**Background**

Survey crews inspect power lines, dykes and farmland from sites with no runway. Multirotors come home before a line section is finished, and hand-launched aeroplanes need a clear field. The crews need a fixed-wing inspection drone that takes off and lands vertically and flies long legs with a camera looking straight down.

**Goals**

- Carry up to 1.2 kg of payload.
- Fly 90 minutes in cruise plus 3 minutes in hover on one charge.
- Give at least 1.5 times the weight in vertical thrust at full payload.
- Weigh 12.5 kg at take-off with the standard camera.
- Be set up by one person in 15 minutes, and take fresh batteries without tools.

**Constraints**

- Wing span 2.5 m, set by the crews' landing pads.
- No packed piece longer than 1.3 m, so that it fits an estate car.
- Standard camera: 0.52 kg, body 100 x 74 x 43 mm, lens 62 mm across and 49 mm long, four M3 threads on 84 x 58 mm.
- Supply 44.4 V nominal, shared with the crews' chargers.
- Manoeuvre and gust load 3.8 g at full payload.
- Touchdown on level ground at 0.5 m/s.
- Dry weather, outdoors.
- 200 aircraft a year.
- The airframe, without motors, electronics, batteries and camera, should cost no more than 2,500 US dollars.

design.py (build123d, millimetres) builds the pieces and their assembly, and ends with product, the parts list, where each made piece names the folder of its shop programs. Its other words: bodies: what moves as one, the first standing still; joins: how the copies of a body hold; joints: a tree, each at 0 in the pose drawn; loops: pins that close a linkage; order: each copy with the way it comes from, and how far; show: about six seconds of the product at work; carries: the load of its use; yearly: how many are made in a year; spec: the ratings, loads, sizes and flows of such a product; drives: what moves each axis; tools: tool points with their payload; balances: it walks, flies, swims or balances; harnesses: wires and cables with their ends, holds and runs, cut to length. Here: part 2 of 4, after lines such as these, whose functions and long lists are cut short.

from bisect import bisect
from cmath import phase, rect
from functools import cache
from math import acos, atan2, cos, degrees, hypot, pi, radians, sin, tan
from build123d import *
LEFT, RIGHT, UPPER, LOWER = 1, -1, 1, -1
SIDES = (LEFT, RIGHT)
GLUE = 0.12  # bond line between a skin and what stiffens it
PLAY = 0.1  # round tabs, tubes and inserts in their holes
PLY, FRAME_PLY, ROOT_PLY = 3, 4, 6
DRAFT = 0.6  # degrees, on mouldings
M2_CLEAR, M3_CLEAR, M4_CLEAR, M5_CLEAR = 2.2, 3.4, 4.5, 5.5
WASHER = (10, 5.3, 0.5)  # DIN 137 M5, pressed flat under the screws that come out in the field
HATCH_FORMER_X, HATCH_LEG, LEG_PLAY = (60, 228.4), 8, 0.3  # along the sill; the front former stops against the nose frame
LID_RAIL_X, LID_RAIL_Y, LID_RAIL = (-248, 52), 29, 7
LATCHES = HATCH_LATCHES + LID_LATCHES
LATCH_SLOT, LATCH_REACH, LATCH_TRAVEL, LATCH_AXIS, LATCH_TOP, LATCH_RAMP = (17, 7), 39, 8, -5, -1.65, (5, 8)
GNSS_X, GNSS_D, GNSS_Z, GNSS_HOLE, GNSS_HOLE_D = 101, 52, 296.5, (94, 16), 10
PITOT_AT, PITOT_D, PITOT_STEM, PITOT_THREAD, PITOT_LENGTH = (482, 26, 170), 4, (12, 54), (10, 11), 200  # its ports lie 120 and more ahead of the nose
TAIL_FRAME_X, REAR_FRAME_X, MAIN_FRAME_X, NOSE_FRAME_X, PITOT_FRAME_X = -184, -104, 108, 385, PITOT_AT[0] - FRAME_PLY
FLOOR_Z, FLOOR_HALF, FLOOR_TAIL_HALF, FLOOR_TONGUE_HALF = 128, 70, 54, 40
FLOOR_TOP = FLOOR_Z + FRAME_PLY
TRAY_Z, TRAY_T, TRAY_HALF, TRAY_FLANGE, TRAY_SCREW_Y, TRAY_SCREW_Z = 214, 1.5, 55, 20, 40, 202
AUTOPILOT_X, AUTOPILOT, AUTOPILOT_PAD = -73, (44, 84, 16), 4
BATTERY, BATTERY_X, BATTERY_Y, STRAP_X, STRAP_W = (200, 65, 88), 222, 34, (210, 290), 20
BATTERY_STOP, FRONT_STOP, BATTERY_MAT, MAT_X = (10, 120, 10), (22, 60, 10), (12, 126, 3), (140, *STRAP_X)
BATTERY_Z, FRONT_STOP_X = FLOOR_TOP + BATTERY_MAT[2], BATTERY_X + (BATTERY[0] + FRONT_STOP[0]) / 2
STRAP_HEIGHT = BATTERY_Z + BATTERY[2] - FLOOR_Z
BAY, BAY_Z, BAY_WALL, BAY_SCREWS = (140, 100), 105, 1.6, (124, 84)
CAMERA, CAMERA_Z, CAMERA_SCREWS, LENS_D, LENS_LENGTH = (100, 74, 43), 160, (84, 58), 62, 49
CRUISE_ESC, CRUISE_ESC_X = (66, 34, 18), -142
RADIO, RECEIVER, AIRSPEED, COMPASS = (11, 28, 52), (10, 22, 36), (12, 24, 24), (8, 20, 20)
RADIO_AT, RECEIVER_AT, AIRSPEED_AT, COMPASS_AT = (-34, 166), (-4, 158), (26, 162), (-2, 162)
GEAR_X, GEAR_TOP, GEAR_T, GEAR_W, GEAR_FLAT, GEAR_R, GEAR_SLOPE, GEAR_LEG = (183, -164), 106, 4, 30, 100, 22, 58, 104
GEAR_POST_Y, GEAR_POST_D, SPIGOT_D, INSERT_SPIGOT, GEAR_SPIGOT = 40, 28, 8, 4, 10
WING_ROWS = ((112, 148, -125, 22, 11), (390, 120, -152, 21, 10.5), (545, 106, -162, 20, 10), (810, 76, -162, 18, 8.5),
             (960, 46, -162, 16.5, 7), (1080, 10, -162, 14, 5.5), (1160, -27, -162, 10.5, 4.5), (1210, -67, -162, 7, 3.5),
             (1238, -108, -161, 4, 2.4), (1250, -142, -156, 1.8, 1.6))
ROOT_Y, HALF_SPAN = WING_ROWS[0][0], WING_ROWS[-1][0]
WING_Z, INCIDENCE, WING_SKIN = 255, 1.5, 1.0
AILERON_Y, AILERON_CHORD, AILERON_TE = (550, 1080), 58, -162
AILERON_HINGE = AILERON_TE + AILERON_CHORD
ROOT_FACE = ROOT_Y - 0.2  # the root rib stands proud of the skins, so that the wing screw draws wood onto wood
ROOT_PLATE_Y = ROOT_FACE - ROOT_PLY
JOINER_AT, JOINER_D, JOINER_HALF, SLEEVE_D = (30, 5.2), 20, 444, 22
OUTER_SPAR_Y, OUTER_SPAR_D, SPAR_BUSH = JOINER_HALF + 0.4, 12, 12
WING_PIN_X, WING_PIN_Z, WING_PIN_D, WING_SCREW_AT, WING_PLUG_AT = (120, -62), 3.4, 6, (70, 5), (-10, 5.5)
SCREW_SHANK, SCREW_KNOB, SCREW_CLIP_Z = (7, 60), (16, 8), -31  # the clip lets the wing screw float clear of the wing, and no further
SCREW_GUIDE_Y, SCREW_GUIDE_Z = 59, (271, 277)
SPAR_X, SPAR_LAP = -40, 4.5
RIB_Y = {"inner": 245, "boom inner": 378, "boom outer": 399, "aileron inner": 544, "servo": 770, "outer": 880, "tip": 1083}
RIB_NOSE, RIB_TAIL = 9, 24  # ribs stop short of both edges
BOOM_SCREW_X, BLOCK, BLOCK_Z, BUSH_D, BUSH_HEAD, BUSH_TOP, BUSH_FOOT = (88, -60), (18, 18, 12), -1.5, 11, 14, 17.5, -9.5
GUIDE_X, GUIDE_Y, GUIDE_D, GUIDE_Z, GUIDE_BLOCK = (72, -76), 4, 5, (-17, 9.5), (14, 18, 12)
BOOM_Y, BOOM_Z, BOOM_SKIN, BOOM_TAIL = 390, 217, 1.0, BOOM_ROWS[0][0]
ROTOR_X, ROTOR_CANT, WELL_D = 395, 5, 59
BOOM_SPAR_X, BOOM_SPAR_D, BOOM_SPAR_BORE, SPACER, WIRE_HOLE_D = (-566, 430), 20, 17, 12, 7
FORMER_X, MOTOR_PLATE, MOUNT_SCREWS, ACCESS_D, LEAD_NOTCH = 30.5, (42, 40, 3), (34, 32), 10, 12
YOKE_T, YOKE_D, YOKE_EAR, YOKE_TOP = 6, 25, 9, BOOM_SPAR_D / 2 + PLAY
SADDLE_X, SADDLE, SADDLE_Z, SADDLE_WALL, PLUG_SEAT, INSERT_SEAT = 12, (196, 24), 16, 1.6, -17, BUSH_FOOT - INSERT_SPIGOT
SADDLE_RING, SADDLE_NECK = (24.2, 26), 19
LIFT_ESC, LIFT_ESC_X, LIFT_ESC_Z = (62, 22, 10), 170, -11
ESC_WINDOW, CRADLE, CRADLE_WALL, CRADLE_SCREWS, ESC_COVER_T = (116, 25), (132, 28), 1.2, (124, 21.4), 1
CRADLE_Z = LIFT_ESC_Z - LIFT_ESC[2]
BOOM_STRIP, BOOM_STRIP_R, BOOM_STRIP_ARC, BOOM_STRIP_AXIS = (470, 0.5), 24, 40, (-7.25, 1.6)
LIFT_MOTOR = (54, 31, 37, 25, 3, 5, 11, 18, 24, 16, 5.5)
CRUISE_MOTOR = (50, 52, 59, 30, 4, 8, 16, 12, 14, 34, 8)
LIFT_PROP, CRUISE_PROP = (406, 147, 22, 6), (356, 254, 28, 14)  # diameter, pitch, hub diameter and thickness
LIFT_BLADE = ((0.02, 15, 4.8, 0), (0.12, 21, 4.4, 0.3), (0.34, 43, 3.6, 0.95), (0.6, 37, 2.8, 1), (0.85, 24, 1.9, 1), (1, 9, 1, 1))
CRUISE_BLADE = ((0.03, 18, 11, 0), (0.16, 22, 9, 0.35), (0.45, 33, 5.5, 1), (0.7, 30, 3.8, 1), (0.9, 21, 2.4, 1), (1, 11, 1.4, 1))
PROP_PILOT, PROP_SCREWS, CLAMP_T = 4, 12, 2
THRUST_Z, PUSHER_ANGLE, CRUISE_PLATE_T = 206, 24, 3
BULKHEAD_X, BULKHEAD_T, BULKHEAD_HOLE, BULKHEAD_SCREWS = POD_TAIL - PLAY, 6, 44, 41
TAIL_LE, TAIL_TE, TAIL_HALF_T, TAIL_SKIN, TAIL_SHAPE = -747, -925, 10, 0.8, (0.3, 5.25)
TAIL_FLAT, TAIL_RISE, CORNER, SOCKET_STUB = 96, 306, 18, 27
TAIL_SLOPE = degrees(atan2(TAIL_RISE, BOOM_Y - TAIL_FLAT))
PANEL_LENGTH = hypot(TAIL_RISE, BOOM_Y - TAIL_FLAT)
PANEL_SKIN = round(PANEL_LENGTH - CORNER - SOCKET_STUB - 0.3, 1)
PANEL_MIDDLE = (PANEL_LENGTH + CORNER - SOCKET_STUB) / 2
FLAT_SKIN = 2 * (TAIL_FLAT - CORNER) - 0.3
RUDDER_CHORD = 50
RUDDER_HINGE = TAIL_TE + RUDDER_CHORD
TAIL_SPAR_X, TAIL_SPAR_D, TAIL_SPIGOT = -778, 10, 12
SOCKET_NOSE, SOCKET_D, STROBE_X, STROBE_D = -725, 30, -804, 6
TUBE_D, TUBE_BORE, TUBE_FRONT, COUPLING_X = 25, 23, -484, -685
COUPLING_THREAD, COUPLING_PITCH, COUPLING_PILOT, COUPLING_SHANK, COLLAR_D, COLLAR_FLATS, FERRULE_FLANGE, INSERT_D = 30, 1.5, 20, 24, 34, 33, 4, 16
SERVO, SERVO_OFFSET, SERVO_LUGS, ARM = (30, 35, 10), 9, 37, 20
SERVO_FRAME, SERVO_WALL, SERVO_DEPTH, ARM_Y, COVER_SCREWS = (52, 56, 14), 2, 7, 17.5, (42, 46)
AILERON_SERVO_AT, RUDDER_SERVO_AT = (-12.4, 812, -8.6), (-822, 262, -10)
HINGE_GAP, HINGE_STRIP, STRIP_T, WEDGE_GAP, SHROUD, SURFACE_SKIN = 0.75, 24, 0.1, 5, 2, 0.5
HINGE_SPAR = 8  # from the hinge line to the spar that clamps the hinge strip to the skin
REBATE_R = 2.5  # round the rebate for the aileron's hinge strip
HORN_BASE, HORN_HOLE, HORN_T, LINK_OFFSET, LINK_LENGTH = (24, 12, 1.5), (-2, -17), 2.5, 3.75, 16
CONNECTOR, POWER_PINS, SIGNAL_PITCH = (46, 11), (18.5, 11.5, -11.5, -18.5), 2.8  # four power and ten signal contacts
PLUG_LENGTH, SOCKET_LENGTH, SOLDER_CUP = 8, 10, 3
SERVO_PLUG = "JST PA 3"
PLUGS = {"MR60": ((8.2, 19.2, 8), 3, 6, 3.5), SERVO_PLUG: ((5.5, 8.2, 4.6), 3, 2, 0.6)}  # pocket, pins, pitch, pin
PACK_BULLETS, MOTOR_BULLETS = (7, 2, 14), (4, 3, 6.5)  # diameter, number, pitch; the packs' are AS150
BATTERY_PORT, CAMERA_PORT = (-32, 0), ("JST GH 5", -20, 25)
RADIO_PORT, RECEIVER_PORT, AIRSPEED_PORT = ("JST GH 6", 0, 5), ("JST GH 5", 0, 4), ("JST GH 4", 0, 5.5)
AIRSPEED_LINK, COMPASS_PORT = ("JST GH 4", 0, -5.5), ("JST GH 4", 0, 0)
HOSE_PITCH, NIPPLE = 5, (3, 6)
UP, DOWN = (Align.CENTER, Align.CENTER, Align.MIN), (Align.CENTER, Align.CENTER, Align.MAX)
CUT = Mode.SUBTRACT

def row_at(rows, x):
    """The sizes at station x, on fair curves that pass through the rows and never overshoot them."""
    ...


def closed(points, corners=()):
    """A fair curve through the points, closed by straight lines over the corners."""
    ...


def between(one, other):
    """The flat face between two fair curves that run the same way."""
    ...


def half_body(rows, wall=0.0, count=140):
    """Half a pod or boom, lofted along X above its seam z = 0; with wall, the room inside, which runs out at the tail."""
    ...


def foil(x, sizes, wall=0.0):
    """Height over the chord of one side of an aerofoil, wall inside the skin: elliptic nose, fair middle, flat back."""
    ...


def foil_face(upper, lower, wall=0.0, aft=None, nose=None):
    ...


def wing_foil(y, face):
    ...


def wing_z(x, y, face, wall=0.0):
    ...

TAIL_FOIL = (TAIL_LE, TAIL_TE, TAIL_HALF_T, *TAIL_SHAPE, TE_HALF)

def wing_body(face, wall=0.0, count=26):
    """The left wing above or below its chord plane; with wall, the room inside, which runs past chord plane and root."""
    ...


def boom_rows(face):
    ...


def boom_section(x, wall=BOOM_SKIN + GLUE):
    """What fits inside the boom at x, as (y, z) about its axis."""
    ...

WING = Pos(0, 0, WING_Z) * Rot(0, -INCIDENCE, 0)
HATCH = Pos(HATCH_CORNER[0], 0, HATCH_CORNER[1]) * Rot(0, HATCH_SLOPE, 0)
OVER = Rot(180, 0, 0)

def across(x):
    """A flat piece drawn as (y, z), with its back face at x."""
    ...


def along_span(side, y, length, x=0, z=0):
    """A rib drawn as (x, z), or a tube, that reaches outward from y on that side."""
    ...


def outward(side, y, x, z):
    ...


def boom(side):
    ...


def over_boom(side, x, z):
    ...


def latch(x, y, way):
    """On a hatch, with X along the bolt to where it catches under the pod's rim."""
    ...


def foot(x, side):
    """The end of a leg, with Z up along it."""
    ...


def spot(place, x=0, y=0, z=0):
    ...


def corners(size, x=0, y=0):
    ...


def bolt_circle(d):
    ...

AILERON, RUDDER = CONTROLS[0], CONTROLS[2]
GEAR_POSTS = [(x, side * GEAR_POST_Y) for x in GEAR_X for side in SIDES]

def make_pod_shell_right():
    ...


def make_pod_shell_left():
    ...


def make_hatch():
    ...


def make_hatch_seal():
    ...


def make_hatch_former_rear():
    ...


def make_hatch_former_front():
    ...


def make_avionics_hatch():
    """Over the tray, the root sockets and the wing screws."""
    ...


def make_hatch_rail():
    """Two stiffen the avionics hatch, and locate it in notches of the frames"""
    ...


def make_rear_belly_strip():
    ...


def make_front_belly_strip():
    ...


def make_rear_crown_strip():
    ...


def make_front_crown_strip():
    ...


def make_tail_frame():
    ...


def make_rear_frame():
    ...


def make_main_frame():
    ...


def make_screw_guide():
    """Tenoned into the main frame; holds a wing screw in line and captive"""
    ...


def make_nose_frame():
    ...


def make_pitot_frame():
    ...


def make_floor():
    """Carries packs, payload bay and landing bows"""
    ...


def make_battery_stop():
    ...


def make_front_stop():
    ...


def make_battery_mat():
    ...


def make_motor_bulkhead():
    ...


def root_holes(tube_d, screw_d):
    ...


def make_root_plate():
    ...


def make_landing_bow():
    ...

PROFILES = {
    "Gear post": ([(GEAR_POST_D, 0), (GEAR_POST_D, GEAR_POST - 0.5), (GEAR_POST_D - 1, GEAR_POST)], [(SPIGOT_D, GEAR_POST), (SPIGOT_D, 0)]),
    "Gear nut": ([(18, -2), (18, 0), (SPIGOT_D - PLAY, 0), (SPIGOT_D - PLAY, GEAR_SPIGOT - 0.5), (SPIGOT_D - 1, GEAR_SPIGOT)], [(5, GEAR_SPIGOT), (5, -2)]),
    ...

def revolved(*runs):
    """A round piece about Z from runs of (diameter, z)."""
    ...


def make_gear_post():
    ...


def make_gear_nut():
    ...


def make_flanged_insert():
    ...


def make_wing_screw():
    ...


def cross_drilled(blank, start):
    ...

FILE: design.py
def make_boom_sleeve():
    return cross_drilled(revolved(*PROFILES["Boom sleeve"]), BOOM_TAIL - PLAY)


def make_tube_ferrule():
    return revolved(*PROFILES["Tube ferrule"])


def make_coupling_body():
    return revolved(*PROFILES["Coupling body"])


def make_collar_nut():
    with BuildPart() as collar:
        add(revolved(*PROFILES["Collar nut"]))
        with PolarLocations(COLLAR_FLATS / 2, 4):
            Box(2, COLLAR_D, 2 * COLLAR_D, align=(Align.MIN, Align.CENTER, Align.CENTER), mode=CUT)
    return collar.part


# ---------------------------------------------------------------- wing
def wing_openings(face):
    """What is routed out of a left wing skin, seen from above."""
    edge = AILERON_HINGE + (HINGE_GAP if face == UPPER else SHROUD)
    with BuildSketch() as openings:
        with Locations((edge, AILERON_Y[0])):
            RectangleRounded(AILERON_CHORD + 8, AILERON_Y[1] - AILERON_Y[0], 1.6, align=(Align.MAX, Align.MIN))
        with Locations(*[(x, BOOM_Y) for x in BOOM_SCREW_X]):
            Circle((BUSH_HEAD if face == UPPER else BUSH_D) / 2 + PLAY)
        if face == LOWER:
            with Locations(AILERON_SERVO_AT[:2]):
                RectangleRounded(SERVO_FRAME[0] + 2 * PLAY, SERVO_FRAME[1] + 2 * PLAY, 4)
            with Locations((WING_PLUG_AT[0], BOOM_Y)):
                RectangleRounded(CONNECTOR[0] + 0.4, CONNECTOR[1] + 0.4, 2)
            with Locations(*[(x, BOOM_Y + GUIDE_Y) for x in GUIDE_X]):
                Circle(GUIDE_D / 2 + 0.5)
    return openings.sketch


def hinge_rebate():
    with BuildPart() as rebate:
        Box(HINGE_STRIP + 2 * REBATE_R, AILERON_Y[1] - AILERON_Y[0] + 2 * (PLY + REBATE_R), 3 * REBATE_R, align=DOWN)
        fillet(rebate.edges(), REBATE_R)
    return rebate.part


@cache
def wing_skin(face):
    with BuildPart() as skin:
        add(wing_body(face))
        add(wing_body(face, WING_SKIN), mode=CUT)
        extrude(wing_openings(face), amount=30, both=True, mode=CUT)
        if face == UPPER:
            add(WING.inverse() * AILERON.top * hinge_rebate(), mode=CUT)
    return skin.part


def mirrored(left):
    with BuildPart() as right:
        add(left.mirror(Plane.XZ), clean=False)
    return right.part


def make_upper_wing_skin_left():
    return wing_skin(UPPER)


def make_upper_wing_skin_right():
    return mirrored(wing_skin(UPPER))


def make_lower_wing_skin_left():
    return wing_skin(LOWER)


def make_lower_wing_skin_right():
    return mirrored(wing_skin(LOWER))


def rib_ends(y):
    """Nose and tail of the rib whose outer face is at y."""
    le, te = row_at(WING_ROWS, y)[:2]
    return le - RIB_NOSE, AILERON_HINGE + HINGE_SPAR + PLY if AILERON_Y[0] < y < AILERON_Y[1] else te + RIB_TAIL


def wing_rib(y, thickness=PLY):
    """Half-lapped over the spar, with holes for sleeve or outer spar and for the harness"""
    out = y + thickness
    nose, aft = rib_ends(out)
    with BuildPart() as rib:
        with BuildSketch():
            add(foil_face(wing_foil(out, UPPER), wing_foil(out, LOWER), WING_SKIN + GLUE, aft, nose))
            if y == ROOT_Y:
                add(root_holes(SLEEVE_D + PLAY, SPIGOT_D), mode=CUT)
            elif y < RIB_Y["tip"]:
                with Locations((SPAR_X, SPAR_LAP)):
                    Rectangle(PLY + PLAY, 30, align=DOWN[1:], mode=CUT)
                with Locations(JOINER_AT):
                    Circle(((SLEEVE_D if y < AILERON_Y[0] else OUTER_SPAR_D) + PLAY) / 2, mode=CUT)
                with Locations(WING_PLUG_AT):
                    if y < BOOM_Y:
                        SlotOverall(38, 14, mode=CUT)
                    elif y < AILERON_SERVO_AT[1]:
                        Circle(7, mode=CUT)
        extrude(amount=thickness)
    return rib.part


def make_root_rib():
    return wing_rib(ROOT_Y, ROOT_PLY)


def make_inner_rib():
    return wing_rib(RIB_Y["inner"])


def make_boom_inner_rib():
    return wing_rib(RIB_Y["boom inner"])


def make_boom_outer_rib():
    return wing_rib(RIB_Y["boom outer"])


def make_aileron_inner_rib():
    return wing_rib(RIB_Y["aileron inner"])


def make_servo_rib():
    return wing_rib(RIB_Y["servo"])


def make_outer_rib():
    return wing_rib(RIB_Y["outer"])


def make_tip_rib():
    return wing_rib(RIB_Y["tip"])


def web_edge(x, start, face, wall, count=16):
    """Where a web from x to x + PLY meets a wing skin, as (y, z) from start to the tip rib."""
    ys = [start + (RIB_Y["tip"] - start) * k / count for k in range(count + 1)]
    return [(y, min((wing_z(at, y, face, wall) for at in (x, x + PLY)), key=abs)) for y in ys]


SPAR = (SPAR_X - PLY / 2, ROOT_FACE + ROOT_PLY)
AILERON_SPAR = (AILERON_HINGE + HINGE_SPAR, RIB_Y["aileron inner"] + PLY)


def make_wing_spar():
    with BuildPart() as spar:
        with BuildSketch():
            add(between(*(web_edge(*SPAR, face, WING_SKIN + GLUE) for face in (UPPER, LOWER))))
            with Locations(*[(y + PLY / 2, SPAR_LAP) for y in RIB_Y.values() if y < RIB_Y["tip"]]):
                Rectangle(PLY + PLAY, 30, align=UP[1:], mode=CUT)
        extrude(amount=PLY)
    return spar.part


def make_aileron_spar():
    with BuildPart() as spar:
        extrude(between(web_edge(*AILERON_SPAR, UPPER, SURFACE_SKIN + PLAY + STRIP_T + GLUE), web_edge(*AILERON_SPAR, LOWER, WING_SKIN + GLUE)), amount=PLY)
    return spar.part


def make_hardpoint_block():
    with BuildPart() as block:
        Box(*BLOCK, align=UP)
        Hole(BUSH_D / 2)
    return block.part


def make_guide_block():
    with BuildPart() as block:
        Box(*GUIDE_BLOCK, align=UP)
        with Locations((0, GUIDE_Y)):
            Hole(GUIDE_D / 2 + PLAY)
    return block.part


NOSE_CORE_Y, NOSE_CORE = (SPAR[1] + 2, RIB_Y["tip"]), RIB_NOSE - 0.2


def nose_point(sizes, wall, share):
    """On one side of an aerofoil's nose, wall inside the skin, as (x, height); share runs from the leading edge to the back of the core."""
    x = sizes[0] - wall - (NOSE_CORE - wall) * share ** 2
    return x, foil(x, sizes, wall)


def wing_nose(y, share):
    """A point of the left wing's nose core; share runs from -1 below to 1 above."""
    face = UPPER if share > 0 else LOWER
    x, height = nose_point(wing_foil(y, face), WING_SKIN + GLUE, share)
    return x, y, face * height


@cache
def make_wing_nose_core_left(count=24):
    """Backs the leading edge's seam, and carries both skins to the noses of the ribs"""
    ys = [NOSE_CORE_Y[0] + (NOSE_CORE_Y[1] - NOSE_CORE_Y[0]) * k / count for k in range(count + 1)]
    with BuildPart() as core:
        add(Solid.make_loft([closed([wing_nose(y, k / 12) for k in range(-12, 13)]) for y in ys]))
    return core.part


def make_wing_nose_core_right():
    return mirrored(make_wing_nose_core_left())


def make_socket_plate():
    with BuildPart() as plate:  # holds the boom's socket between the two boom ribs
        with BuildSketch():
            Rectangle(CONNECTOR[0] + 9, BLOCK[1])
            RectangleRounded(CONNECTOR[0] + PLAY, CONNECTOR[1] + PLAY, 2, mode=CUT)
        extrude(amount=PLY)
    return plate.part


# ---------------------------------------------------------------- booms
def boom_openings(face):
    with BuildSketch() as openings:
        if face == UPPER:
            with GridLocations(2 * ROTOR_X, 0, 2, 1):
                Circle(WELL_D / 2)
            with Locations((SADDLE_X, 0)):
                SlotOverall(SADDLE[0] + 2 * PLAY, SADDLE[1] + 2 * PLAY)
        else:  # for the key of the mount screws and the motors' air, and for the controllers
            with GridLocations(2 * ROTOR_X, 0, 2, 1), GridLocations(*MOUNT_SCREWS, 2, 2):
                Circle(ACCESS_D / 2)
            with GridLocations(2 * LIFT_ESC_X, 0, 2, 1):
                RectangleRounded(*ESC_WINDOW, 4)
    return openings.sketch


@cache
def boom_shell(face):
    with BuildPart() as shell:
        add(half_body(boom_rows(face)), clean=False)
        add(half_body(boom_rows(face), BOOM_SKIN), mode=CUT, clean=False)
        extrude(boom_openings(face), amount=30, both=True, mode=CUT, clean=False)
    return shell.part


def make_upper_boom_shell():
    return boom_shell(UPPER)


def make_lower_boom_shell():
    return boom_shell(LOWER)


def make_boom_strip():
    with BuildPart() as backing:
        with BuildSketch(Plane.YZ), Locations((0, -BOOM_STRIP_R)):
            Rectangle(*BOOM_STRIP, align=UP[1:])
        revolve(axis=Axis((0, 0, 0), (0, -1, 0)), revolution_arc=BOOM_STRIP_ARC)
    return backing.part


def make_boom_spar():
    back, front = BOOM_SPAR_X
    with BuildPart() as spar:
        add(cross_drilled(tube(BOOM_SPAR_D, BOOM_SPAR_BORE, front - back), back))
        with BuildSketch(Plane.XZ), Locations((0, WING_PLUG_AT[0] - back)):
            Circle(WIRE_HOLE_D / 2)  # the tail's wires run inside
        extrude(amount=-BOOM_SPAR_D, mode=CUT)
    return spar.part


def make_motor_former():
    with BuildPart() as former:  # holds the shells on the spar at each side of a motor's well
        with BuildSketch():
            add(boom_section(ROTOR_X))
            Circle(BOOM_SPAR_D / 2 + PLAY, mode=CUT)
            Rectangle(LEAD_NOTCH, WELL_D, align=UP[1:], mode=CUT)
        extrude(amount=PLY)
    return former.part


def yoke_outline():
    with BuildSketch() as outline:
        Circle(YOKE_D / 2)
        with Locations((0, YOKE_TOP)):
            Rectangle(MOTOR_PLATE[1], YOKE_EAR, align=DOWN[1:])
        Circle(YOKE_TOP, mode=CUT)
        Rectangle(2 * YOKE_TOP, YOKE_D, align=UP[1:], mode=CUT)
    return outline.sketch


def make_motor_yoke():
    """Two are bonded under the spar at the rotor's cant, and the motor plate closes them over it"""
    with BuildPart() as yoke:
        extrude(yoke_outline(), amount=YOKE_T)
        with BuildSketch(Plane.XZ), Locations((0, YOKE_T / 2)), GridLocations(MOUNT_SCREWS[1], 0, 2, 1):
            Circle(M3_CLEAR / 2)
        extrude(amount=-YOKE_TOP, mode=CUT)
    return yoke.part


def motor_plate_outline():
    with BuildSketch() as outline:
        RectangleRounded(*MOTOR_PLATE[:2], 4)
        Circle(7, mode=CUT)
        with Locations(*bolt_circle(LIFT_MOTOR[3])):  # four M3 on a 25 circle
            Circle(M3_CLEAR / 2, mode=CUT)
    return outline.sketch


def make_lift_motor_plate():
    with BuildPart() as plate:  # leaves through the well with its motor
        extrude(motor_plate_outline(), amount=MOTOR_PLATE[2])
        with GridLocations(*MOUNT_SCREWS, 2, 2):
            Hole(1.5)
    return plate.part


def make_controller_cradle():
    """Bonded round a window of the boom; the controller lies between its ledges and the cover"""
    bay = LIFT_ESC[1] + 0.4
    with BuildPart() as cradle:
        with BuildSketch(Plane.XY.offset(CRADLE_Z)):
            RectangleRounded(*CRADLE, 4)
        extrude(amount=-CRADLE_Z)
        extrude(Plane.YZ * boom_section(0, -GLUE), amount=CRADLE[0], both=True, mode=CUT)
        with Locations((0, 0, CRADLE_Z)):
            Box(ESC_WINDOW[0], bay, -CRADLE_Z, align=UP, mode=CUT)
            Box(LIFT_ESC[0], bay + 2 * CRADLE_WALL, LIFT_ESC[2] + CRADLE_WALL, align=UP)
            Box(LIFT_ESC[0], bay, LIFT_ESC[2], align=UP, mode=CUT)
            Box(LIFT_ESC[0], bay - 10, -CRADLE_Z, align=UP, mode=CUT)
        with GridLocations(*CRADLE_SCREWS, 2, 2):
            Hole(0.85)
    return cradle.part


def make_controller_cover():
    with BuildPart() as cover:  # bears on the controller and gives its heat to the air
        with BuildSketch():
            RectangleRounded(*CRADLE, 4)
            with GridLocations(*CRADLE_SCREWS, 2, 2):
                Circle(1.2, mode=CUT)
        extrude(amount=ESC_COVER_T)
    return cover.part


WING_OVER_BOOM = boom(LEFT).inverse() * over_boom(LEFT, 0, 0)


def pylon(wall):
    """The saddle's plan, from its rim up to the wing's lower skin, wall inside both."""
    with BuildPart() as body:
        with BuildSketch(Plane.XY.offset(SADDLE_Z)), Locations((SADDLE_X, 0)):
            SlotOverall(*(size - 2 * wall for size in SADDLE))
        extrude(amount=WING_Z - BOOM_Z - SADDLE_Z)
        aerofoil = Plane.XZ * foil_face(wing_foil(BOOM_Y, UPPER), wing_foil(BOOM_Y, LOWER), -0.3 - wall)
        extrude(WING_OVER_BOOM * aerofoil, amount=SADDLE[1], both=True, mode=CUT)
    return body.part


def saddle_room():
    """The hollow between the saddle's solid ends, less the plug's seat."""
    with BuildPart() as room:
        add(pylon(SADDLE_WALL))
        with Locations(((GUIDE_X[0] + BOOM_SCREW_X[1] + SADDLE_RING[1] / 2 - GUIDE_D) / 2, 0)):
            Box(GUIDE_X[0] - GUIDE_D - BOOM_SCREW_X[1] - SADDLE_RING[1] / 2, SADDLE[1], WING_Z - BOOM_Z, align=UP, mode=Mode.INTERSECT)
        with BuildSketch(Plane(WING_OVER_BOOM).offset(PLUG_SEAT)), Locations((WING_PLUG_AT[0], 0)):
            RectangleRounded(CONNECTOR[0] + 3.6, CONNECTOR[1] + 3.6, 3.8)
        extrude(amount=-PLUG_SEAT, mode=CUT)
    return room.part


@cache
def make_boom_saddle():
    """The pylon between boom and wing. Under each boom screw a ring goes round the spar"""
    with BuildPart() as saddle:
        add(pylon(0))
        add(saddle_room(), mode=CUT)
        with Locations(*[(x, 0) for x in BOOM_SCREW_X]):
            Box(SADDLE_RING[1], SADDLE_NECK, SADDLE_Z, align=UP)
            Cylinder(SADDLE_RING[0] / 2, SADDLE_RING[1], rotation=(0, 90, 0))
            Cylinder(BOOM_SPAR_D / 2 + 1.5 * PLAY, SADDLE_RING[1], rotation=(0, 90, 0), mode=CUT)
        with Locations(*[WING_OVER_BOOM * Pos(x, 0, BUSH_FOOT) for x in BOOM_SCREW_X]):
            Cylinder(BUSH_D / 2 + 0.3, 10, align=UP, mode=CUT)
            Cylinder(SPIGOT_D / 2, INSERT_SPIGOT, align=DOWN, mode=CUT)
            with Locations((0, 0, -INSERT_SPIGOT)):
                Cylinder(7.2, 40, align=DOWN, mode=CUT)  # the flanged insert comes in from below
        with Locations(*[WING_OVER_BOOM * Pos(x, side * GUIDE_Y, GUIDE_Z[0]) for x in GUIDE_X for side in SIDES]):
            Cylinder((GUIDE_D + PLAY) / 2, -GUIDE_Z[0], align=UP, mode=CUT)
        with BuildSketch(Plane(WING_OVER_BOOM).offset(PLUG_SEAT)), Locations((WING_PLUG_AT[0], 0)):
            RectangleRounded(CONNECTOR[0] + 2 * PLAY, CONNECTOR[1] + 2 * PLAY, 2)
        extrude(amount=-PLUG_SEAT, mode=CUT)
    return saddle.part


def make_propeller_clamp():
    with BuildPart() as clamp:
        with BuildSketch():
            Circle(LIFT_PROP[2] / 2)
            Circle(PROP_PILOT / 2 + PLAY, mode=CUT)
            with GridLocations(PROP_SCREWS, 0, 2, 1):
                Circle(M3_CLEAR / 2, mode=CUT)
        extrude(amount=CLAMP_T)
    return clamp.part


# ---------------------------------------------------------------- tail
def tail_face(wall=0.0, aft=None):
    return foil_face(TAIL_FOIL, TAIL_FOIL, wall, aft)


def tail_skin(length, aft=None, opening=None):
    """One face of a tail panel along Y, from the leading edge back to aft."""
    with BuildPart() as skin:
        with BuildSketch(Plane.XZ):
            add(tail_face(0, aft))
            add(tail_face(TAIL_SKIN, aft and aft - 1), mode=CUT)
        extrude(amount=length / 2, both=True)
        split(bisect_by=Plane.XY)
        if opening:
            extrude(opening, amount=2 * TAIL_HALF_T, mode=CUT)
    return skin.part


def servo_opening(side):
    """In an inner tail skin, which is turned over to go on."""
    with BuildSketch() as opening, Locations((RUDDER_SERVO_AT[0], side * (PANEL_MIDDLE - RUDDER_SERVO_AT[1]))):
        RectangleRounded(SERVO_FRAME[0] + 2 * PLAY, SERVO_FRAME[1] + 2 * PLAY, 4)
    return opening.sketch


def strobe_opening():
    with BuildSketch() as opening, Locations((STROBE_X, 0)):
        Circle((STROBE_D + PLAY) / 2)
    return opening.sketch


def make_outer_tail_skin():
    return tail_skin(PANEL_SKIN, RUDDER_HINGE + HINGE_GAP)


def make_inner_tail_skin_left():
    return tail_skin(PANEL_SKIN, RUDDER_HINGE + SHROUD, servo_opening(LEFT))


def make_inner_tail_skin_right():
    return tail_skin(PANEL_SKIN, RUDDER_HINGE + SHROUD, servo_opening(RIGHT))


def make_upper_bridge_skin():
    return tail_skin(FLAT_SKIN, opening=strobe_opening())


def make_lower_bridge_skin():
    return tail_skin(FLAT_SKIN)


def tail_taper(start, end, nose, aft, wall):
    """A part of the tail's section that runs along Y from start to end, and narrows by the draft."""
    less = abs(end - start) * tan(radians(DRAFT))
    return Solid.make_loft([(Plane.XZ.offset(-y) * foil_face(TAIL_FOIL, TAIL_FOIL, wall + k, aft + k, nose - k)).outer_wire() for y, k in ((start, 0), (end, less))], ruled=True)


def tail_spigot():
    """What enters between two tail skins, from a shoulder at y = 0"""
    return tail_taper(0, TAIL_SPIGOT, TAIL_LE - 3, RUDDER_HINGE + HINGE_SPAR + PLY, TAIL_SKIN + GLUE + PLAY / 2)


def tail_cores(depth, spar_depth):
    """The three cells and the spar's seat behind that shoulder"""
    web, spigot_end = TAIL_SPAR_D / 2 + 1.2, RUDDER_HINGE + HINGE_SPAR + PLY
    cells = ((TAIL_LE - 4.5, TAIL_SPAR_X + web, 2.2), (TAIL_SPAR_X - web, spigot_end + 1.4, 2.2), (spigot_end - 0.6, TAIL_TE + 12, 1.2))
    length, r = TAIL_SPIGOT + spar_depth, (TAIL_SPAR_D + PLAY) / 2
    seat = Solid.make_cone(r, r + length * tan(radians(DRAFT)), length, Plane((TAIL_SPAR_X, -spar_depth, 0), z_dir=(0, 1, 0)))
    return [*(tail_taper(TAIL_SPIGOT, -depth, *cell) for cell in cells), seat]


CORNER_SHOULDER, SOCKET_SHOULDER = Rot(-TAIL_SLOPE / 2, 0, 0) * Pos(0, CORNER), Pos(0, SOCKET_STUB)
CORNER_DEPTH = CORNER + TAIL_HALF_T / 2


def make_tail_corner():
    """Joins a panel to the bridge; its mitre is the plane y = 0."""
    with BuildPart() as corner:
        extrude(CORNER_SHOULDER * (Plane.XZ * tail_face()), amount=CORNER_DEPTH)
        add(CORNER_SHOULDER * tail_spigot())
        add([CORNER_SHOULDER * core for core in tail_cores(CORNER_DEPTH, CORNER_DEPTH)], mode=CUT)
        split(bisect_by=Plane.XZ, keep=Keep.BOTTOM)
        mirror(about=Plane.XZ)
    return corner.part


def socket_spindle(wall=0.0):
    """The tail socket's body; with wall, its bore, which narrows from the seat of the coupling body."""
    r, tip = SOCKET_D / 2 - wall, TAIL_TE - 2 + wall
    mouth = [(SOCKET_NOSE, r + 0.3), (-790, r - 0.4)] if wall else [(SOCKET_NOSE, r), (-790, r)]
    with BuildPart() as spindle:
        with BuildSketch(Plane.XZ):
            with BuildLine():
                Polyline((tip, 2.5 - wall / 3), (tip, 0), (SOCKET_NOSE, 0), *mouth)
                Spline(mouth[-1], (-860, 12.5 - wall), (-910, 7.5 - wall), (tip, 2.5 - wall / 3), tangents=((-1, -wall / 150), (-1, -0.6)))
            make_face()
        revolve(axis=Axis.X)
    return spindle.part


SOCKET_WALL, SOCKET_SEAT = (SOCKET_D - COUPLING_SHANK) / 2, 17


def make_tail_socket():
    """The foot of a tail panel, on the boom's axis; the panel rises along +Y."""
    with BuildPart() as shoe:
        add(socket_spindle())
        extrude(Plane.XZ * tail_face(), amount=-SOCKET_STUB)
        add(SOCKET_SHOULDER * tail_spigot())
        add(socket_spindle(SOCKET_WALL), mode=CUT)
        add([SOCKET_SHOULDER * core for core in tail_cores(SOCKET_STUB, SOCKET_SEAT)], mode=CUT)
    return shoe.part


def make_bridge_rib():
    with BuildPart() as rib:  # one each side of the strobe's foot
        with BuildSketch():
            add(foil_face(TAIL_FOIL, TAIL_FOIL, TAIL_SKIN + GLUE, RUDDER_HINGE, TAIL_LE - RIB_NOSE))
            with Locations((TAIL_SPAR_X, 0)):
                Circle((TAIL_SPAR_D + PLAY) / 2, mode=CUT)
            with Locations((STROBE_X, -1)):
                Circle(5, mode=CUT)
        extrude(amount=PLY)
    return rib.part


def make_ruddervator_spar():
    half = round(foil(RUDDER_HINGE + HINGE_SPAR, TAIL_FOIL, TAIL_SKIN + GLUE), 2)
    with BuildPart() as spar:
        with BuildSketch(), Locations((0, -half)):
            Rectangle(PANEL_SKIN - 1, 2 * half - PLAY - STRIP_T, align=UP[1:])
        extrude(amount=PLY)
    return spar.part


PANEL_CORE, BRIDGE_CORE = (round(skin) - 2 * TAIL_SPIGOT - 2 for skin in (PANEL_SKIN, FLAT_SKIN))


def tail_nose():
    """The section of the cores that back the tail's leading edge, as (x, z)."""
    side = [nose_point(TAIL_FOIL, TAIL_SKIN + GLUE, k / 6) for k in range(7)]
    return [(x, -z) for x, z in side[:0:-1]] + side


def tail_nose_core(length):
    with BuildPart() as core:
        with BuildSketch(Plane.XZ):
            Polygon(*tail_nose(), align=None)
        extrude(amount=length / 2, both=True)
    return core.part


def make_panel_nose_core():
    return tail_nose_core(PANEL_CORE)


def make_bridge_nose_core():
    return tail_nose_core(BRIDGE_CORE)


# ---------------------------------------------------------------- control surfaces and their linkages
def core_section(control):
    """The wedge under the hinged skin, as (x, z) from the hinge line."""
    heel, toe = (tuple(spot(control.top.inverse() * control.core, x, 0, control.height(x, LOWER, SURFACE_SKIN))[::2]) for x in (-control.chord, -WEDGE_GAP))
    return [heel, toe, (-HINGE_GAP, 0), (heel[0], 0)]


def surface_core(control):
    with BuildPart() as core:
        with BuildSketch(Plane.XZ):
            Polygon(*core_section(control), align=None)
        extrude(amount=control.span / 2, both=True)
    return core.part


def strip(width, length, thickness):
    """Sheet that reaches aft from x = 0."""
    with BuildPart() as sheet:
        with BuildSketch():
            Rectangle(width, length, align=(Align.MAX, Align.CENTER))
        extrude(amount=thickness)
    return sheet.part


def make_aileron_core():
    return surface_core(AILERON)


def make_aileron_upper_skin():
    return strip(AILERON_CHORD, AILERON.span, SURFACE_SKIN)


def make_aileron_lower_skin():
    return strip(AILERON_CHORD - WEDGE_GAP, AILERON.span, SURFACE_SKIN)


def make_aileron_hinge():
    return strip(HINGE_STRIP, AILERON.span, STRIP_T)


def make_ruddervator_core():
    return surface_core(RUDDER)


def make_ruddervator_outer_skin():
    return strip(RUDDER_CHORD - HINGE_GAP, RUDDER.span, TAIL_SKIN)


def make_ruddervator_inner_skin():
    return strip(RUDDER_CHORD - WEDGE_GAP, RUDDER.span, SURFACE_SKIN)


def make_ruddervator_hinge():
    return strip(HINGE_STRIP, RUDDER.span, STRIP_T)

def make_control_horn():
    with BuildPart() as horn:
        with BuildSketch(), Locations((-HORN_BASE[0] / 2, 0)):
            RectangleRounded(*HORN_BASE[:2], 2)
        extrude(amount=-HORN_BASE[2])
        with BuildSketch(Plane.XZ):
            x, z = HORN_HOLE
            Polygon((2 - HORN_BASE[0], -1), (x - 2.5, z - 1.5), (x + 3, z), (-1, -1), align=None)
            with Locations(HORN_HOLE):
                Circle(3.2)
                Circle(M2_CLEAR / 2, mode=CUT)
        extrude(amount=HORN_T / 2, both=True)
    return horn.part


def make_servo_frame():
    """Bonded into a skin; the servo lies on its two seats, and the cover in its rim."""
    length, width, depth = SERVO_FRAME
    with BuildPart() as box:
        with BuildSketch():
            RectangleRounded(length, width, 4)
        extrude(amount=depth)
        with BuildSketch():
            RectangleRounded(length - 2, width - 2, 3)
        extrude(amount=1, mode=CUT)
        with BuildSketch():
            RectangleRounded(length - 2 * SERVO_WALL, width - 2 * SERVO_WALL, 2)
            with Locations(*corners(COVER_SCREWS)):
                Rectangle(6.5, 6.5, mode=CUT)
        extrude(amount=depth - 1.2, mode=CUT)
        with Locations((0, 0, SERVO_DEPTH + 1)), GridLocations(SERVO_LUGS + 3, 0, 2, 1):
            Box(9, 9, depth - SERVO_DEPTH - 1, align=UP)
        with Locations(*corners(COVER_SCREWS), (SERVO_LUGS / 2, 0), (-SERVO_LUGS / 2, 0)):
            Hole(0.85)
        with Locations((0, 0, SERVO_DEPTH)):
            Box(12, width, 8, mode=CUT)  # for the lead
    return box.part


def make_servo_cover():
    with BuildPart() as cover:
        with BuildSketch():
            RectangleRounded(SERVO_FRAME[0] - 2.5, SERVO_FRAME[1] - 2.5, 3)
            with Locations(*corners(COVER_SCREWS)):
                Circle(1.2, mode=CUT)
            with Locations((SERVO_OFFSET, ARM_Y)):
                RectangleRounded(25, HORN_T + 1.5, 1, mode=CUT)
        extrude(amount=1)
    return cover.part


# ---------------------------------------------------------------- bought drives
MOTOR_FOOT, MOTOR_LEADS, BEARING_W = 6, 17, 5


def motor_base(d, high, seat, circle, screw, shaft, bearing, teeth, magnets, stack, skirt):
    with BuildPart() as base:
        Cone(d / 2 - 6, d / 2 - 3, MOTOR_FOOT, align=UP)
        Cylinder(bearing / 2 + 2, high - 4, align=UP)
        Hole(bearing / 2 - 1)
        Cylinder(bearing / 2, 3 + BEARING_W, align=UP, mode=CUT)
        with Locations((0, 0, high - 4)):
            Cylinder(bearing / 2, BEARING_W, align=DOWN, mode=CUT)
        with Locations(*bolt_circle(circle)):
            Hole(screw / 2)
    return base.part


def motor_stator(d, high, seat, circle, screw, shaft, bearing, teeth, magnets, stack, skirt):
    """Laminated teeth with their coils"""
    r = d / 2 - 3.8
    with BuildPart() as stator, Locations((0, 0, (MOTOR_FOOT + high - 2) / 2)):
        Cylinder(r - 9, stack)
        Hole(bearing / 2 + 2)
        with PolarLocations(r - 5, teeth):
            Box(9.6, 2, stack)
        with PolarLocations(r - 0.7, teeth):
            Box(1, 5, stack)
        with PolarLocations(r - 4.8, teeth):
            Box(6, 4.6, stack + 4)
    return stator.part


def motor_bell(d, high, seat, circle, screw, shaft, bearing, teeth, magnets, stack, skirt):
    """Bell, magnets, shaft and retaining clip."""
    with BuildPart() as bell:
        add(revolved([(0, 1), (shaft + 2.5, 1), (shaft + 2.5, 2.9), (shaft - 0.04, 2.9), (shaft - 0.04, high - 3.9), (shaft + 2, high - 3.9), (shaft + 2, high - 2),
                      (d - 3, high - 3), (d - 3, skirt), (d, skirt), (d, high - 1.5), (d - 3, high), (24, high + 2), (22, high + 3), (22, seat), (0, seat)]))
        with Locations((0, 0, (MOTOR_FOOT + high - 2) / 2)), PolarLocations(d / 2 - 2.2, magnets):
            Box(2.2, 0.75 * pi * (d - 7) / magnets, stack)
        with BuildSketch(Plane.XY.offset(high - 3.5)), PolarLocations(d / 2 - 8.5, 6):
            SlotOverall(12, 7, rotation=90)
        extrude(amount=7, mode=CUT)
    return bell.part


def make_lift_motor_base():
    return motor_base(*LIFT_MOTOR)


def make_lift_motor_stator():
    return motor_stator(*LIFT_MOTOR)


def make_lift_motor_bell():
    with BuildPart() as bell:
        add(motor_bell(*LIFT_MOTOR))
        with Locations((0, 0, LIFT_MOTOR[2])):
            Cylinder(PROP_PILOT / 2 - 0.02, 5, align=UP)
            with GridLocations(PROP_SCREWS, 0, 2, 1):
                Cylinder(1.5, 7.5, align=DOWN, mode=CUT)
    return bell.part


def make_cruise_motor_base():
    return motor_base(*CRUISE_MOTOR)


def make_cruise_motor_stator():
    return motor_stator(*CRUISE_MOTOR)


def make_cruise_motor_bell():
    with BuildPart() as bell:
        add(motor_bell(*CRUISE_MOTOR))
        with Locations((0, 0, CRUISE_MOTOR[2])):
            Cylinder(4, 33, align=UP)  # M8 propeller shaft
    return bell.part


def tube(outside, bore, length):
    return revolved([(bore, 0), (outside, 0), (outside, length), (bore, length)])


def propeller(d, pitch, hub, thick, rows, bore, hand, coning, count=24):
    """Two blades along X, lofted through rows (share of the radius, chord, thickness, share of the pitch angle); hand 1 thrusts toward +Z when it turns anticlockwise."""
    sections = []
    for share in (rows[0][0] + (1 - rows[0][0]) * k / count for k in range(count + 1)):
        r, (chord, depth, pitched), points = share * d / 2, row_at(rows, share), []
        twist = pitched * atan2(pitch, 2 * pi * r)
        for k in range(17):
            t = (1 - cos(pi * (k - 8) / 10)) / (1 - cos(0.8 * pi))
            u, v = chord * (0.42 - t), depth * 1.3 * (1 if k < 8 else -1) * (t ** 0.5 * (1 - t) + 0.08 * t)
            points.append((r, hand * (u * cos(twist) - v * sin(twist)), thick / 2 + coning * share ** 2 + u * sin(twist) + v * cos(twist)))
        sections.append(closed(points))
    blade = Solid.make_loft(sections)
    with BuildPart() as prop:
        Cylinder(hub / 2, thick, rotation=(0, 0, 90), align=UP)
        with PolarLocations(0, 2):
            add(blade, clean=False)
        Hole(bore / 2)
    return prop.part


def lift_propeller(hand):
    with BuildPart() as prop:
        add(propeller(*LIFT_PROP, LIFT_BLADE, PROP_PILOT, hand, 7))
        with GridLocations(PROP_SCREWS, 0, 2, 1):
            Hole(1.55)
    return prop.part


def make_lift_propeller_ccw():
    return lift_propeller(1)


def make_lift_propeller_cw():
    return lift_propeller(-1)


def make_pusher_propeller():
    return propeller(*CRUISE_PROP, CRUISE_BLADE, 8.1, -1, 0)


SERVO_PORT = Pos(-SERVO_OFFSET, -4 - SERVO[1]) * Rot(90, 0, 90)


def make_servo_case():
    """A 10 mm wing servo: the output's axis is Y, and the arm turns in the plane y = 0."""
    with BuildPart() as case:
        with Locations((-SERVO_OFFSET, -4 - SERVO[1] / 2, 0)):
            Box(*SERVO)
        fillet(case.edges().filter_by(Axis.Y), 1.5)
        with BuildSketch(), Locations((-SERVO_OFFSET, -ARM_Y)):
            SlotCenterToCenter(SERVO_LUGS, 6)
            with GridLocations(SERVO_LUGS, 0, 2, 1):
                Circle(1.2, mode=CUT)
        extrude(amount=1, both=True)
        with BuildSketch(Plane.XZ):
            Circle(2.52)
        extrude(amount=12, mode=CUT)
        add(SERVO_PORT * socket_room(SERVO_PLUG), mode=CUT)
    return case.part


def make_servo_arm():
    with BuildPart() as arm:
        with BuildSketch(Plane.XZ):
            Circle(4)
            Polygon((-4, 0), (-2.8, -ARM), (2.8, -ARM), (4, 0), align=None)
            with Locations((0, -ARM)):
                Circle(2.8)
                Circle(M2_CLEAR / 2, mode=CUT)
        extrude(amount=HORN_T / 2, both=True)
        for radius, length in ((3.8, 3.9), (2.5, 11.9)):
            with BuildSketch(Plane.XZ):
                Circle(radius)
            extrude(amount=length)
    return arm.part


def make_ball_link():
    with BuildPart() as link:
        Cylinder(3.6, 2.6)
        with BuildSketch(Plane.YZ.offset(3)):
            Circle(2)
        extrude(amount=LINK_LENGTH - 3)
        with BuildSketch(Plane.YZ.offset(6)):
            Circle(1)
        extrude(amount=LINK_LENGTH, mode=CUT)
        Sphere(2.44, mode=CUT)
    return link.part


def make_link_ball():
    with BuildPart() as ball:
        Sphere(2.4)
        Cylinder(1.7, 2 * LINK_OFFSET - HORN_T)
        Hole(1.05)
    return ball.part


# One wire to a contact. A, B: front controller; C, D: rear controller; the signal contacts as (column, row)
SIGNAL_PLACES = ((1, -1), (1, 1), (0, -1), (0, 1), (-2, -1), (2, -1), (-1, -1), (-1, 1), (-2, 1), (2, 1))
CONTACTS = {**{name: (x, 0) for name, x in zip("ABCD", POWER_PINS)},
            **{str(k): (column * SIGNAL_PITCH, row * SIGNAL_PITCH / 2) for k, (column, row) in enumerate(SIGNAL_PLACES, 1)}}
TAIL_CONTACTS = {str(k + 1): ((1 - k) * SIGNAL_PITCH, 0) for k in range(3)}


def connector(contacts, plug):
    """Mating face on z = 0, body and solder cups below it."""
    length = PLUG_LENGTH if plug else SOCKET_LENGTH
    with BuildPart() as body:
        with BuildSketch():
            RectangleRounded(*CONNECTOR, 2) if contacts is CONTACTS else Circle((INSERT_D - PLAY) / 2)
        extrude(amount=-length)
        for name, (x, y) in contacts.items():
            with Locations((x, -y if plug else y)):
                r = 1.75 if name.isalpha() else 0.5
                Cylinder(r + 0.3, length + SOLDER_CUP, align=DOWN)
                Cylinder(r, 6, align=UP) if plug else Cylinder(r + 0.05, 7, align=DOWN, mode=CUT)
    return body.part


def socket_room(plug):
    """The pocket under z = 0 that takes a standard plug, with its row along Y."""
    if plug in PLUGS:
        size, ways, pitch, pin = PLUGS[plug]
    else:
        ways, pitch, pin = int(plug.split()[-1]), 1.25, 0.4  # JST GH
        size = (4.4, pitch * ways + 1.5, 3)
    with BuildPart() as room:
        Box(*size, align=DOWN)
        with Locations((0, 0, -0.5)), GridLocations(0, pitch, 1, ways):
            Cylinder(pin / 2, size[2], align=DOWN, mode=CUT)
    return room.part


def end_face(size, y=0, z=None):
    """The +X face of a unit as the place of a socket."""
    return Pos(size[0] / 2, y, size[2] / 2 if z is None else z) * Rot(0, 90, 0)


def unit(size, radius=3, ports=()):
    """A cased unit that stands on z = 0, with sockets in its top."""
    with BuildPart() as case:
        with BuildSketch():
            RectangleRounded(*size[:2], radius)
        extrude(amount=size[2])
        chamfer(case.faces().sort_by(Axis.Z)[-1].edges(), 1)
        for plug, x, y in ports:
            add(Pos(x, y, size[2]) * socket_room(plug), mode=CUT)
    return case.part


def bullet_sockets(d, count, pitch):
    """The holes under z = 0 that take bullet plugs, with their row along Y."""
    with BuildPart() as holes, GridLocations(0, pitch, 1, count):
        Cylinder(d / 2, 2 * d, align=DOWN)
    return holes.part


def make_battery():
    with BuildPart() as pack:
        add(unit(BATTERY, 5))
        add(Pos(*BATTERY_PORT, BATTERY[2]) * bullet_sockets(*PACK_BULLETS), mode=CUT)
    return pack.part


def make_lift_controller():
    """The motor's sockets look to +X; supply and signal are soldered on at the other end."""
    with BuildPart() as case:
        add(unit(LIFT_ESC, 2))
        add(end_face(LIFT_ESC) * bullet_sockets(*MOTOR_BULLETS), mode=CUT)
    return case.part


def make_cruise_controller():
    length, width, height = CRUISE_ESC
    with BuildPart() as case:
        add(unit(CRUISE_ESC, 2))
        add(end_face(CRUISE_ESC) * socket_room("MR60"), mode=CUT)
        with Locations((0, 0, height)), GridLocations(0, 3.5, 1, int(width / 3.5) - 1):
            Box(length - 20, 2, 5, mode=CUT)  # cooling fins
    return case.part


def radio(size, aerial, port):
    with BuildPart() as case:
        add(unit(size, 2, [port]))
        with Locations((0, 5 - size[1] / 2, size[2])):
            Cylinder(3, aerial, align=UP)
    return case.part


def make_airspeed_sensor():
    with BuildPart() as sensor:
        add(unit(AIRSPEED, 2, [AIRSPEED_PORT, AIRSPEED_LINK]))
        with BuildSketch(Plane.YZ), Locations((0, AIRSPEED[2] / 2)), GridLocations(HOSE_PITCH, 0, 2, 1):
            Circle(NIPPLE[0] / 2)
        extrude(amount=AIRSPEED[0] / 2 + NIPPLE[1])
    return sensor.part


def make_pitot_probe():
    """Goes in from outside, until its stem bears on the pitot frame at z = 0."""
    (stem, stem_length), (spigot, spigot_length) = PITOT_STEM, PITOT_THREAD
    with BuildPart() as probe:
        add(revolved([(0, -spigot_length), (spigot, -spigot_length), (spigot, 0), (stem, 0), (stem, stem_length), (PITOT_D, stem_length + 16),
                      (PITOT_D, PITOT_LENGTH - 3), (2, PITOT_LENGTH), (1.2, PITOT_LENGTH), (1.2, 4), (0, 4)]))
        with Locations((0, 0, -spigot_length)), GridLocations(0, HOSE_PITCH, 1, 2):
            Cylinder(NIPPLE[0] / 2, NIPPLE[1], align=DOWN)
    return probe.part


def make_camera():
    with BuildPart() as camera:
        add(unit(CAMERA, 5))
        add(revolved([(0, 0), (0, 3 - LENS_LENGTH), (LENS_D - 12, 3 - LENS_LENGTH), (LENS_D - 6, -LENS_LENGTH), (LENS_D, -LENS_LENGTH), (LENS_D, -8), (LENS_D - 4, -8), (LENS_D - 4, 0)]))
        with Locations(*corners(CAMERA_SCREWS)):
            Cylinder(1.5, 7, align=UP, mode=CUT)
        add(end_face(CAMERA, *CAMERA_PORT[1:]) * socket_room(CAMERA_PORT[0]), mode=CUT)
    return camera.part


def make_gnss_receiver():
    with BuildPart() as puck:
        Cylinder(GNSS_D / 2, 8, align=UP)
        fillet(puck.edges().sort_by(Axis.Z)[-1], 3)
        with Locations((14, 0, 8)):
            Cylinder(3.5, 1, align=UP)  # arming button
    return puck.part


def make_strobe():
    return revolved([(0, -4), (STROBE_D, -4), (STROBE_D, 0), (12, 0), (12, 1.5), (5, 3), (5, 13), (8, 14), (8, 19), (5, 21), (0, 21)])


def make_battery_strap():
    with BuildPart() as strap:
        with BuildSketch(Plane.YZ):
            RectangleRounded(2 * BATTERY_Y + BATTERY[1] + 2, STRAP_HEIGHT + 2, 1)
            Rectangle(2 * BATTERY_Y + BATTERY[1], STRAP_HEIGHT, mode=CUT)
        extrude(amount=STRAP_W / 2, both=True)
    return strap.part


def make_latch_body():
    """A spring bolt's barrel, with the collar that is bonded into the hatch."""
    with BuildPart() as body:
        with BuildSketch(Plane.XZ):
            Polygon((-8, -1), (-7, -7), (18, -7), (18, -3), (1, -3), (1, -1), align=None)
        extrude(amount=2.5, both=True)
        with BuildSketch(Plane.XY.offset(0.3)), Locations((-LATCH_TRAVEL / 2, 0)):
            SlotOverall(*(size - 2 * PLAY for size in LATCH_SLOT))
        extrude(amount=-1.8)
        with BuildSketch(Plane.XY.offset(1)), Locations((-LATCH_TRAVEL / 2, 0)):
            SlotCenterToCenter(LATCH_TRAVEL, 2.6)
        extrude(amount=LATCH_AXIS - 1, mode=CUT)
        with BuildSketch(Plane.YZ.offset(-13)), Locations((0, LATCH_AXIS)):
            Circle(1.55)
        extrude(amount=LATCH_REACH, mode=CUT)
    return body.part


def make_latch_bolt():
    with BuildPart() as bolt:
        with BuildSketch(Plane.YZ.offset(-2)), Locations((0, LATCH_AXIS)):
            Circle(1.5)
        extrude(amount=LATCH_REACH - 5)
        add(revolved([(0, LATCH_AXIS), (2.5, LATCH_AXIS), (2.5, 0.6), (5, 0.6), (5, 2.6), (3.5, 3.4), (0, 3.4)]))
        with BuildSketch(Plane.XZ):  # the nose rides over the rim as the hatch is pressed home
            heel = LATCH_TOP - 0.5 - LATCH_RAMP[1]
            Polygon((LATCH_REACH - 8, heel), (LATCH_REACH - LATCH_RAMP[0], heel), (LATCH_REACH, LATCH_TOP - 0.5), (LATCH_REACH, LATCH_TOP), (LATCH_REACH - 8, LATCH_TOP), align=None)
        extrude(amount=2, both=True)
    return bolt.part


def make_foot():
    with BuildPart() as shoe:
        with Locations((0, 0, -4)):
            Box(GEAR_W + 4, GEAR_T + 4, 20, align=UP)
        fillet(shoe.edges().group_by(Axis.Z)[0].filter_by(Axis.X), 3.5)
        Box(GEAR_W, GEAR_T, 20, align=UP, mode=CUT)
    return shoe.part


# ---------------------------------------------------------------- standard fasteners
def screw(d, length, head, high, dome=((1, 0.2), (0.88, 0.55), (0.55, 1))):
    """A screw with its drive recess; dome: the head's outline, as shares of its diameter and height."""
    with BuildPart() as piece:
        add(revolved([(0, -length), (0.76 * d, -length), (d, 0.12 * d - length), (d, 0), (head, 0), *((head * wide, high * up) for wide, up in dome), (0, high)]))
        with BuildSketch(Plane.XY.offset(high)):
            RegularPolygon(0.31 * d, 6, major_radius=False)
        extrude(amount=-0.65 * high, mode=CUT)
    return piece.part


def button_screw(d, length):
    return screw(d, length, 1.9 * d, 0.55 * d)  # ISO 7380


def make_thumb_screw():
    return revolved([(0, -16), (4, -16), (5, -15.5), (5, 0), (10, 0), (10, 7), (16, 7), (16, 14), (15, 15), (0, 15)])


def make_screw_clip():
    with BuildPart() as clip:  # DIN 6799 size 5
        with BuildSketch():
            Circle(5.5)
            Circle(2.5, mode=CUT)
            Rectangle(11, 4.1, align=(Align.MIN, Align.CENTER), mode=CUT)
        extrude(amount=0.7)
    return clip.part


def nut(d, flats, high, collar=0):
    with BuildPart() as piece:
        with BuildSketch():
            RegularPolygon(flats / 2, 6, major_radius=False)
        extrude(amount=high)
        if collar:
            with Locations((0, 0, high)):
                Cone(0.47 * flats, 0.4 * flats, collar, align=UP)
        Hole(d / 2)
    return piece.part


PANEL_SPAR = round(PANEL_LENGTH - SOCKET_D / 2 - 4)
BRIDGE_SPAR = 2 * TAIL_FLAT - 8
SLEEVE_LENGTH = RIB_Y["aileron inner"] + PLY - ROOT_Y
OUTER_SPAR = RIB_Y["outer"] + PLY - OUTER_SPAR_Y
TUBE_REAR = COUPLING_X + FERRULE_FLANGE
PROP_SEAT, PUSHER_SEAT = LIFT_MOTOR[2], CRUISE_MOTOR[2]
NOSE_FACE = NOSE_FRAME_X + FRAME_PLY
AUTOPILOT_Z = TRAY_Z + TRAY_T + AUTOPILOT_PAD
PITOT = Pos(*PITOT_AT) * Rot(0, 90, 0)
NOSE_COMPASS = Pos(PITOT_FRAME_X - COMPASS[0] / 2, COMPASS_AT[0], COMPASS_AT[1] - COMPASS[2] / 2)
CRUISE_CONTROLLER = Pos(CRUISE_ESC_X, 0, FLOOR_TOP) * Rot(0, 0, 180)


def lift_controller(side, end):
    return boom(side) * Rot(0, 0, 90 - 90 * end) * Pos(LIFT_ESC_X, 0, LIFT_ESC_Z) * OVER


def controller_cover(side, end):
    return lift_controller(side, end) * Pos(0, 0, LIFT_ESC[2])


def on_nose_frame(size, at):
    return Pos(NOSE_FACE + size[0] / 2, at[0], at[1] - size[2] / 2)


def root_socket(side):
    return outward(side, ROOT_FACE, *WING_PLUG_AT)


def root_plug(side):
    return outward(side, ROOT_Y, *WING_PLUG_AT) * OVER


def boom_socket(side):
    return over_boom(side, WING_PLUG_AT[0], BUSH_FOOT + 0.1) * OVER


def boom_plug(side):
    return over_boom(side, WING_PLUG_AT[0], BUSH_FOOT - 0.1)


def tail_plug(side):
    return boom(side) * across(COUPLING_X - 20) * OVER


def tail_socket(side):
    return boom(side) * across(COUPLING_X - 21)


def copies(piece, places):
    return [place * piece for place in places]


if __name__ == "__main__":
    assembly = Compound(children=[
        Pos() * make_pod_shell_left(),  # Pod shell left-1
        Pos() * make_pod_shell_right(),  # Pod shell right-1
        HATCH * make_hatch(),  # Hatch-1
        HATCH * across(HATCH_FORMER_X[0]) * make_hatch_former_rear(),  # Hatch former rear-1
        HATCH * across(HATCH_FORMER_X[1]) * make_hatch_former_front(),  # Hatch former front-1
        HATCH * make_hatch_seal(),  # Hatch seal-1
        Pos() * make_avionics_hatch(),  # Avionics hatch-1
        *copies(make_hatch_rail(), [along_span(s, LID_RAIL_Y, PLY) for s in SIDES]),  # Hatch rail
        Pos() * make_rear_belly_strip(),  # Rear belly strip-1
        Pos() * make_front_belly_strip(),  # Front belly strip-1
        Pos() * make_rear_crown_strip(),  # Rear crown strip-1
        Pos() * make_front_crown_strip(),  # Front crown strip-1
        *copies(make_latch_body(), [latch(*at) for at in LATCHES]),  # Latch body
        *copies(make_latch_bolt(), [latch(*at) for at in LATCHES]),  # Latch bolt
        across(TAIL_FRAME_X) * make_tail_frame(),  # Tail frame-1
        across(REAR_FRAME_X) * make_rear_frame(),  # Rear frame-1
        across(MAIN_FRAME_X) * make_main_frame(),  # Main frame-1
        across(NOSE_FRAME_X) * make_nose_frame(),  # Nose frame-1
        across(PITOT_FRAME_X) * make_pitot_frame(),  # Pitot frame-1
        Pos(0, 0, FLOOR_Z) * make_floor(),  # Floor-1
        Pos(BATTERY_X - (BATTERY[0] + BATTERY_STOP[0]) / 2, 0, FLOOR_TOP + BATTERY_STOP[2] / 2) * make_battery_stop(),  # Battery stop-1
        Pos(FRONT_STOP_X, 0, FLOOR_TOP + FRONT_STOP[2] / 2) * make_front_stop(),  # Front stop-1
        Pos(FRONT_STOP_X, 0, FLOOR_TOP + FRONT_STOP[2]) * make_thumb_screw(),  # Thumb screw-1
        *copies(make_battery_mat(), [Pos(x, 0, FLOOR_TOP) for x in MAT_X]),  # Battery mat
        across(BULKHEAD_X) * Pos(0, THRUST_Z) * make_motor_bulkhead(),  # Motor bulkhead-1
        *copies(make_root_plate(), [WING * along_span(s, ROOT_PLATE_Y, ROOT_PLY) for s in SIDES]),  # Root plate
        outward(LEFT, 0.3 - ROOT_Y, *JOINER_AT) * tube(SLEEVE_D, JOINER_D + PLAY, 2 * ROOT_Y - 0.6),  # Centre tube-1
        outward(LEFT, -JOINER_HALF, *JOINER_AT) * tube(JOINER_D, JOINER_D - 4, 2 * JOINER_HALF),  # Wing joiner-1
        *copies(make_wing_screw(), [outward(s, ROOT_PLATE_Y - WASHER[2], *WING_SCREW_AT) for s in SIDES]),  # Wing screw
        *copies(make_screw_clip(), [outward(s, ROOT_PLATE_Y - WASHER[2] + SCREW_CLIP_Z + PLAY / 2, *WING_SCREW_AT) for s in SIDES]),  # Screw clip
        *copies(make_screw_guide(), [along_span(s, SCREW_GUIDE_Y, FRAME_PLY) for s in SIDES]),  # Screw guide
        *copies(tube(*WASHER), [*[over_boom(s, x, BUSH_TOP) for s in SIDES for x in BOOM_SCREW_X], *[Pos(x, y, BAY_Z) * OVER for x, y in corners(BAY_SCREWS)],
                                *[outward(s, ROOT_PLATE_Y, *WING_SCREW_AT) * OVER for s in SIDES]]),  # Wave washer
        *copies(make_flanged_insert(), [*[outward(s, ROOT_FACE + ROOT_PLY, *WING_SCREW_AT) * OVER for s in SIDES],
                                        *[across(MAIN_FRAME_X) * Pos(s * TRAY_SCREW_Y, TRAY_SCREW_Z) for s in SIDES],
                                        *[Pos(x, y, FLOOR_TOP) * OVER for x, y in corners(BAY_SCREWS)],
                                        *[over_boom(s, x, INSERT_SEAT) for s in SIDES for x in BOOM_SCREW_X], Pos(FRONT_STOP_X, 0, FLOOR_Z)]),  # Flanged insert
        *copies(make_gear_post(), [Pos(x, y, GEAR_TOP) for x, y in GEAR_POSTS]),  # Gear post
        *copies(make_gear_nut(), [Pos(x, y, FLOOR_TOP) * OVER for x, y in GEAR_POSTS]),  # Gear nut
        *copies(make_landing_bow(), [Pos(x, 0, GEAR_TOP - GEAR_T) for x in GEAR_X]),  # Landing bow
        *copies(button_screw(5, 30), [Pos(x, y, GEAR_TOP - GEAR_T) * OVER for x, y in GEAR_POSTS]),  # Bow screw
        *copies(make_foot(), [foot(x, s) for x in GEAR_X for s in SIDES]),  # Foot
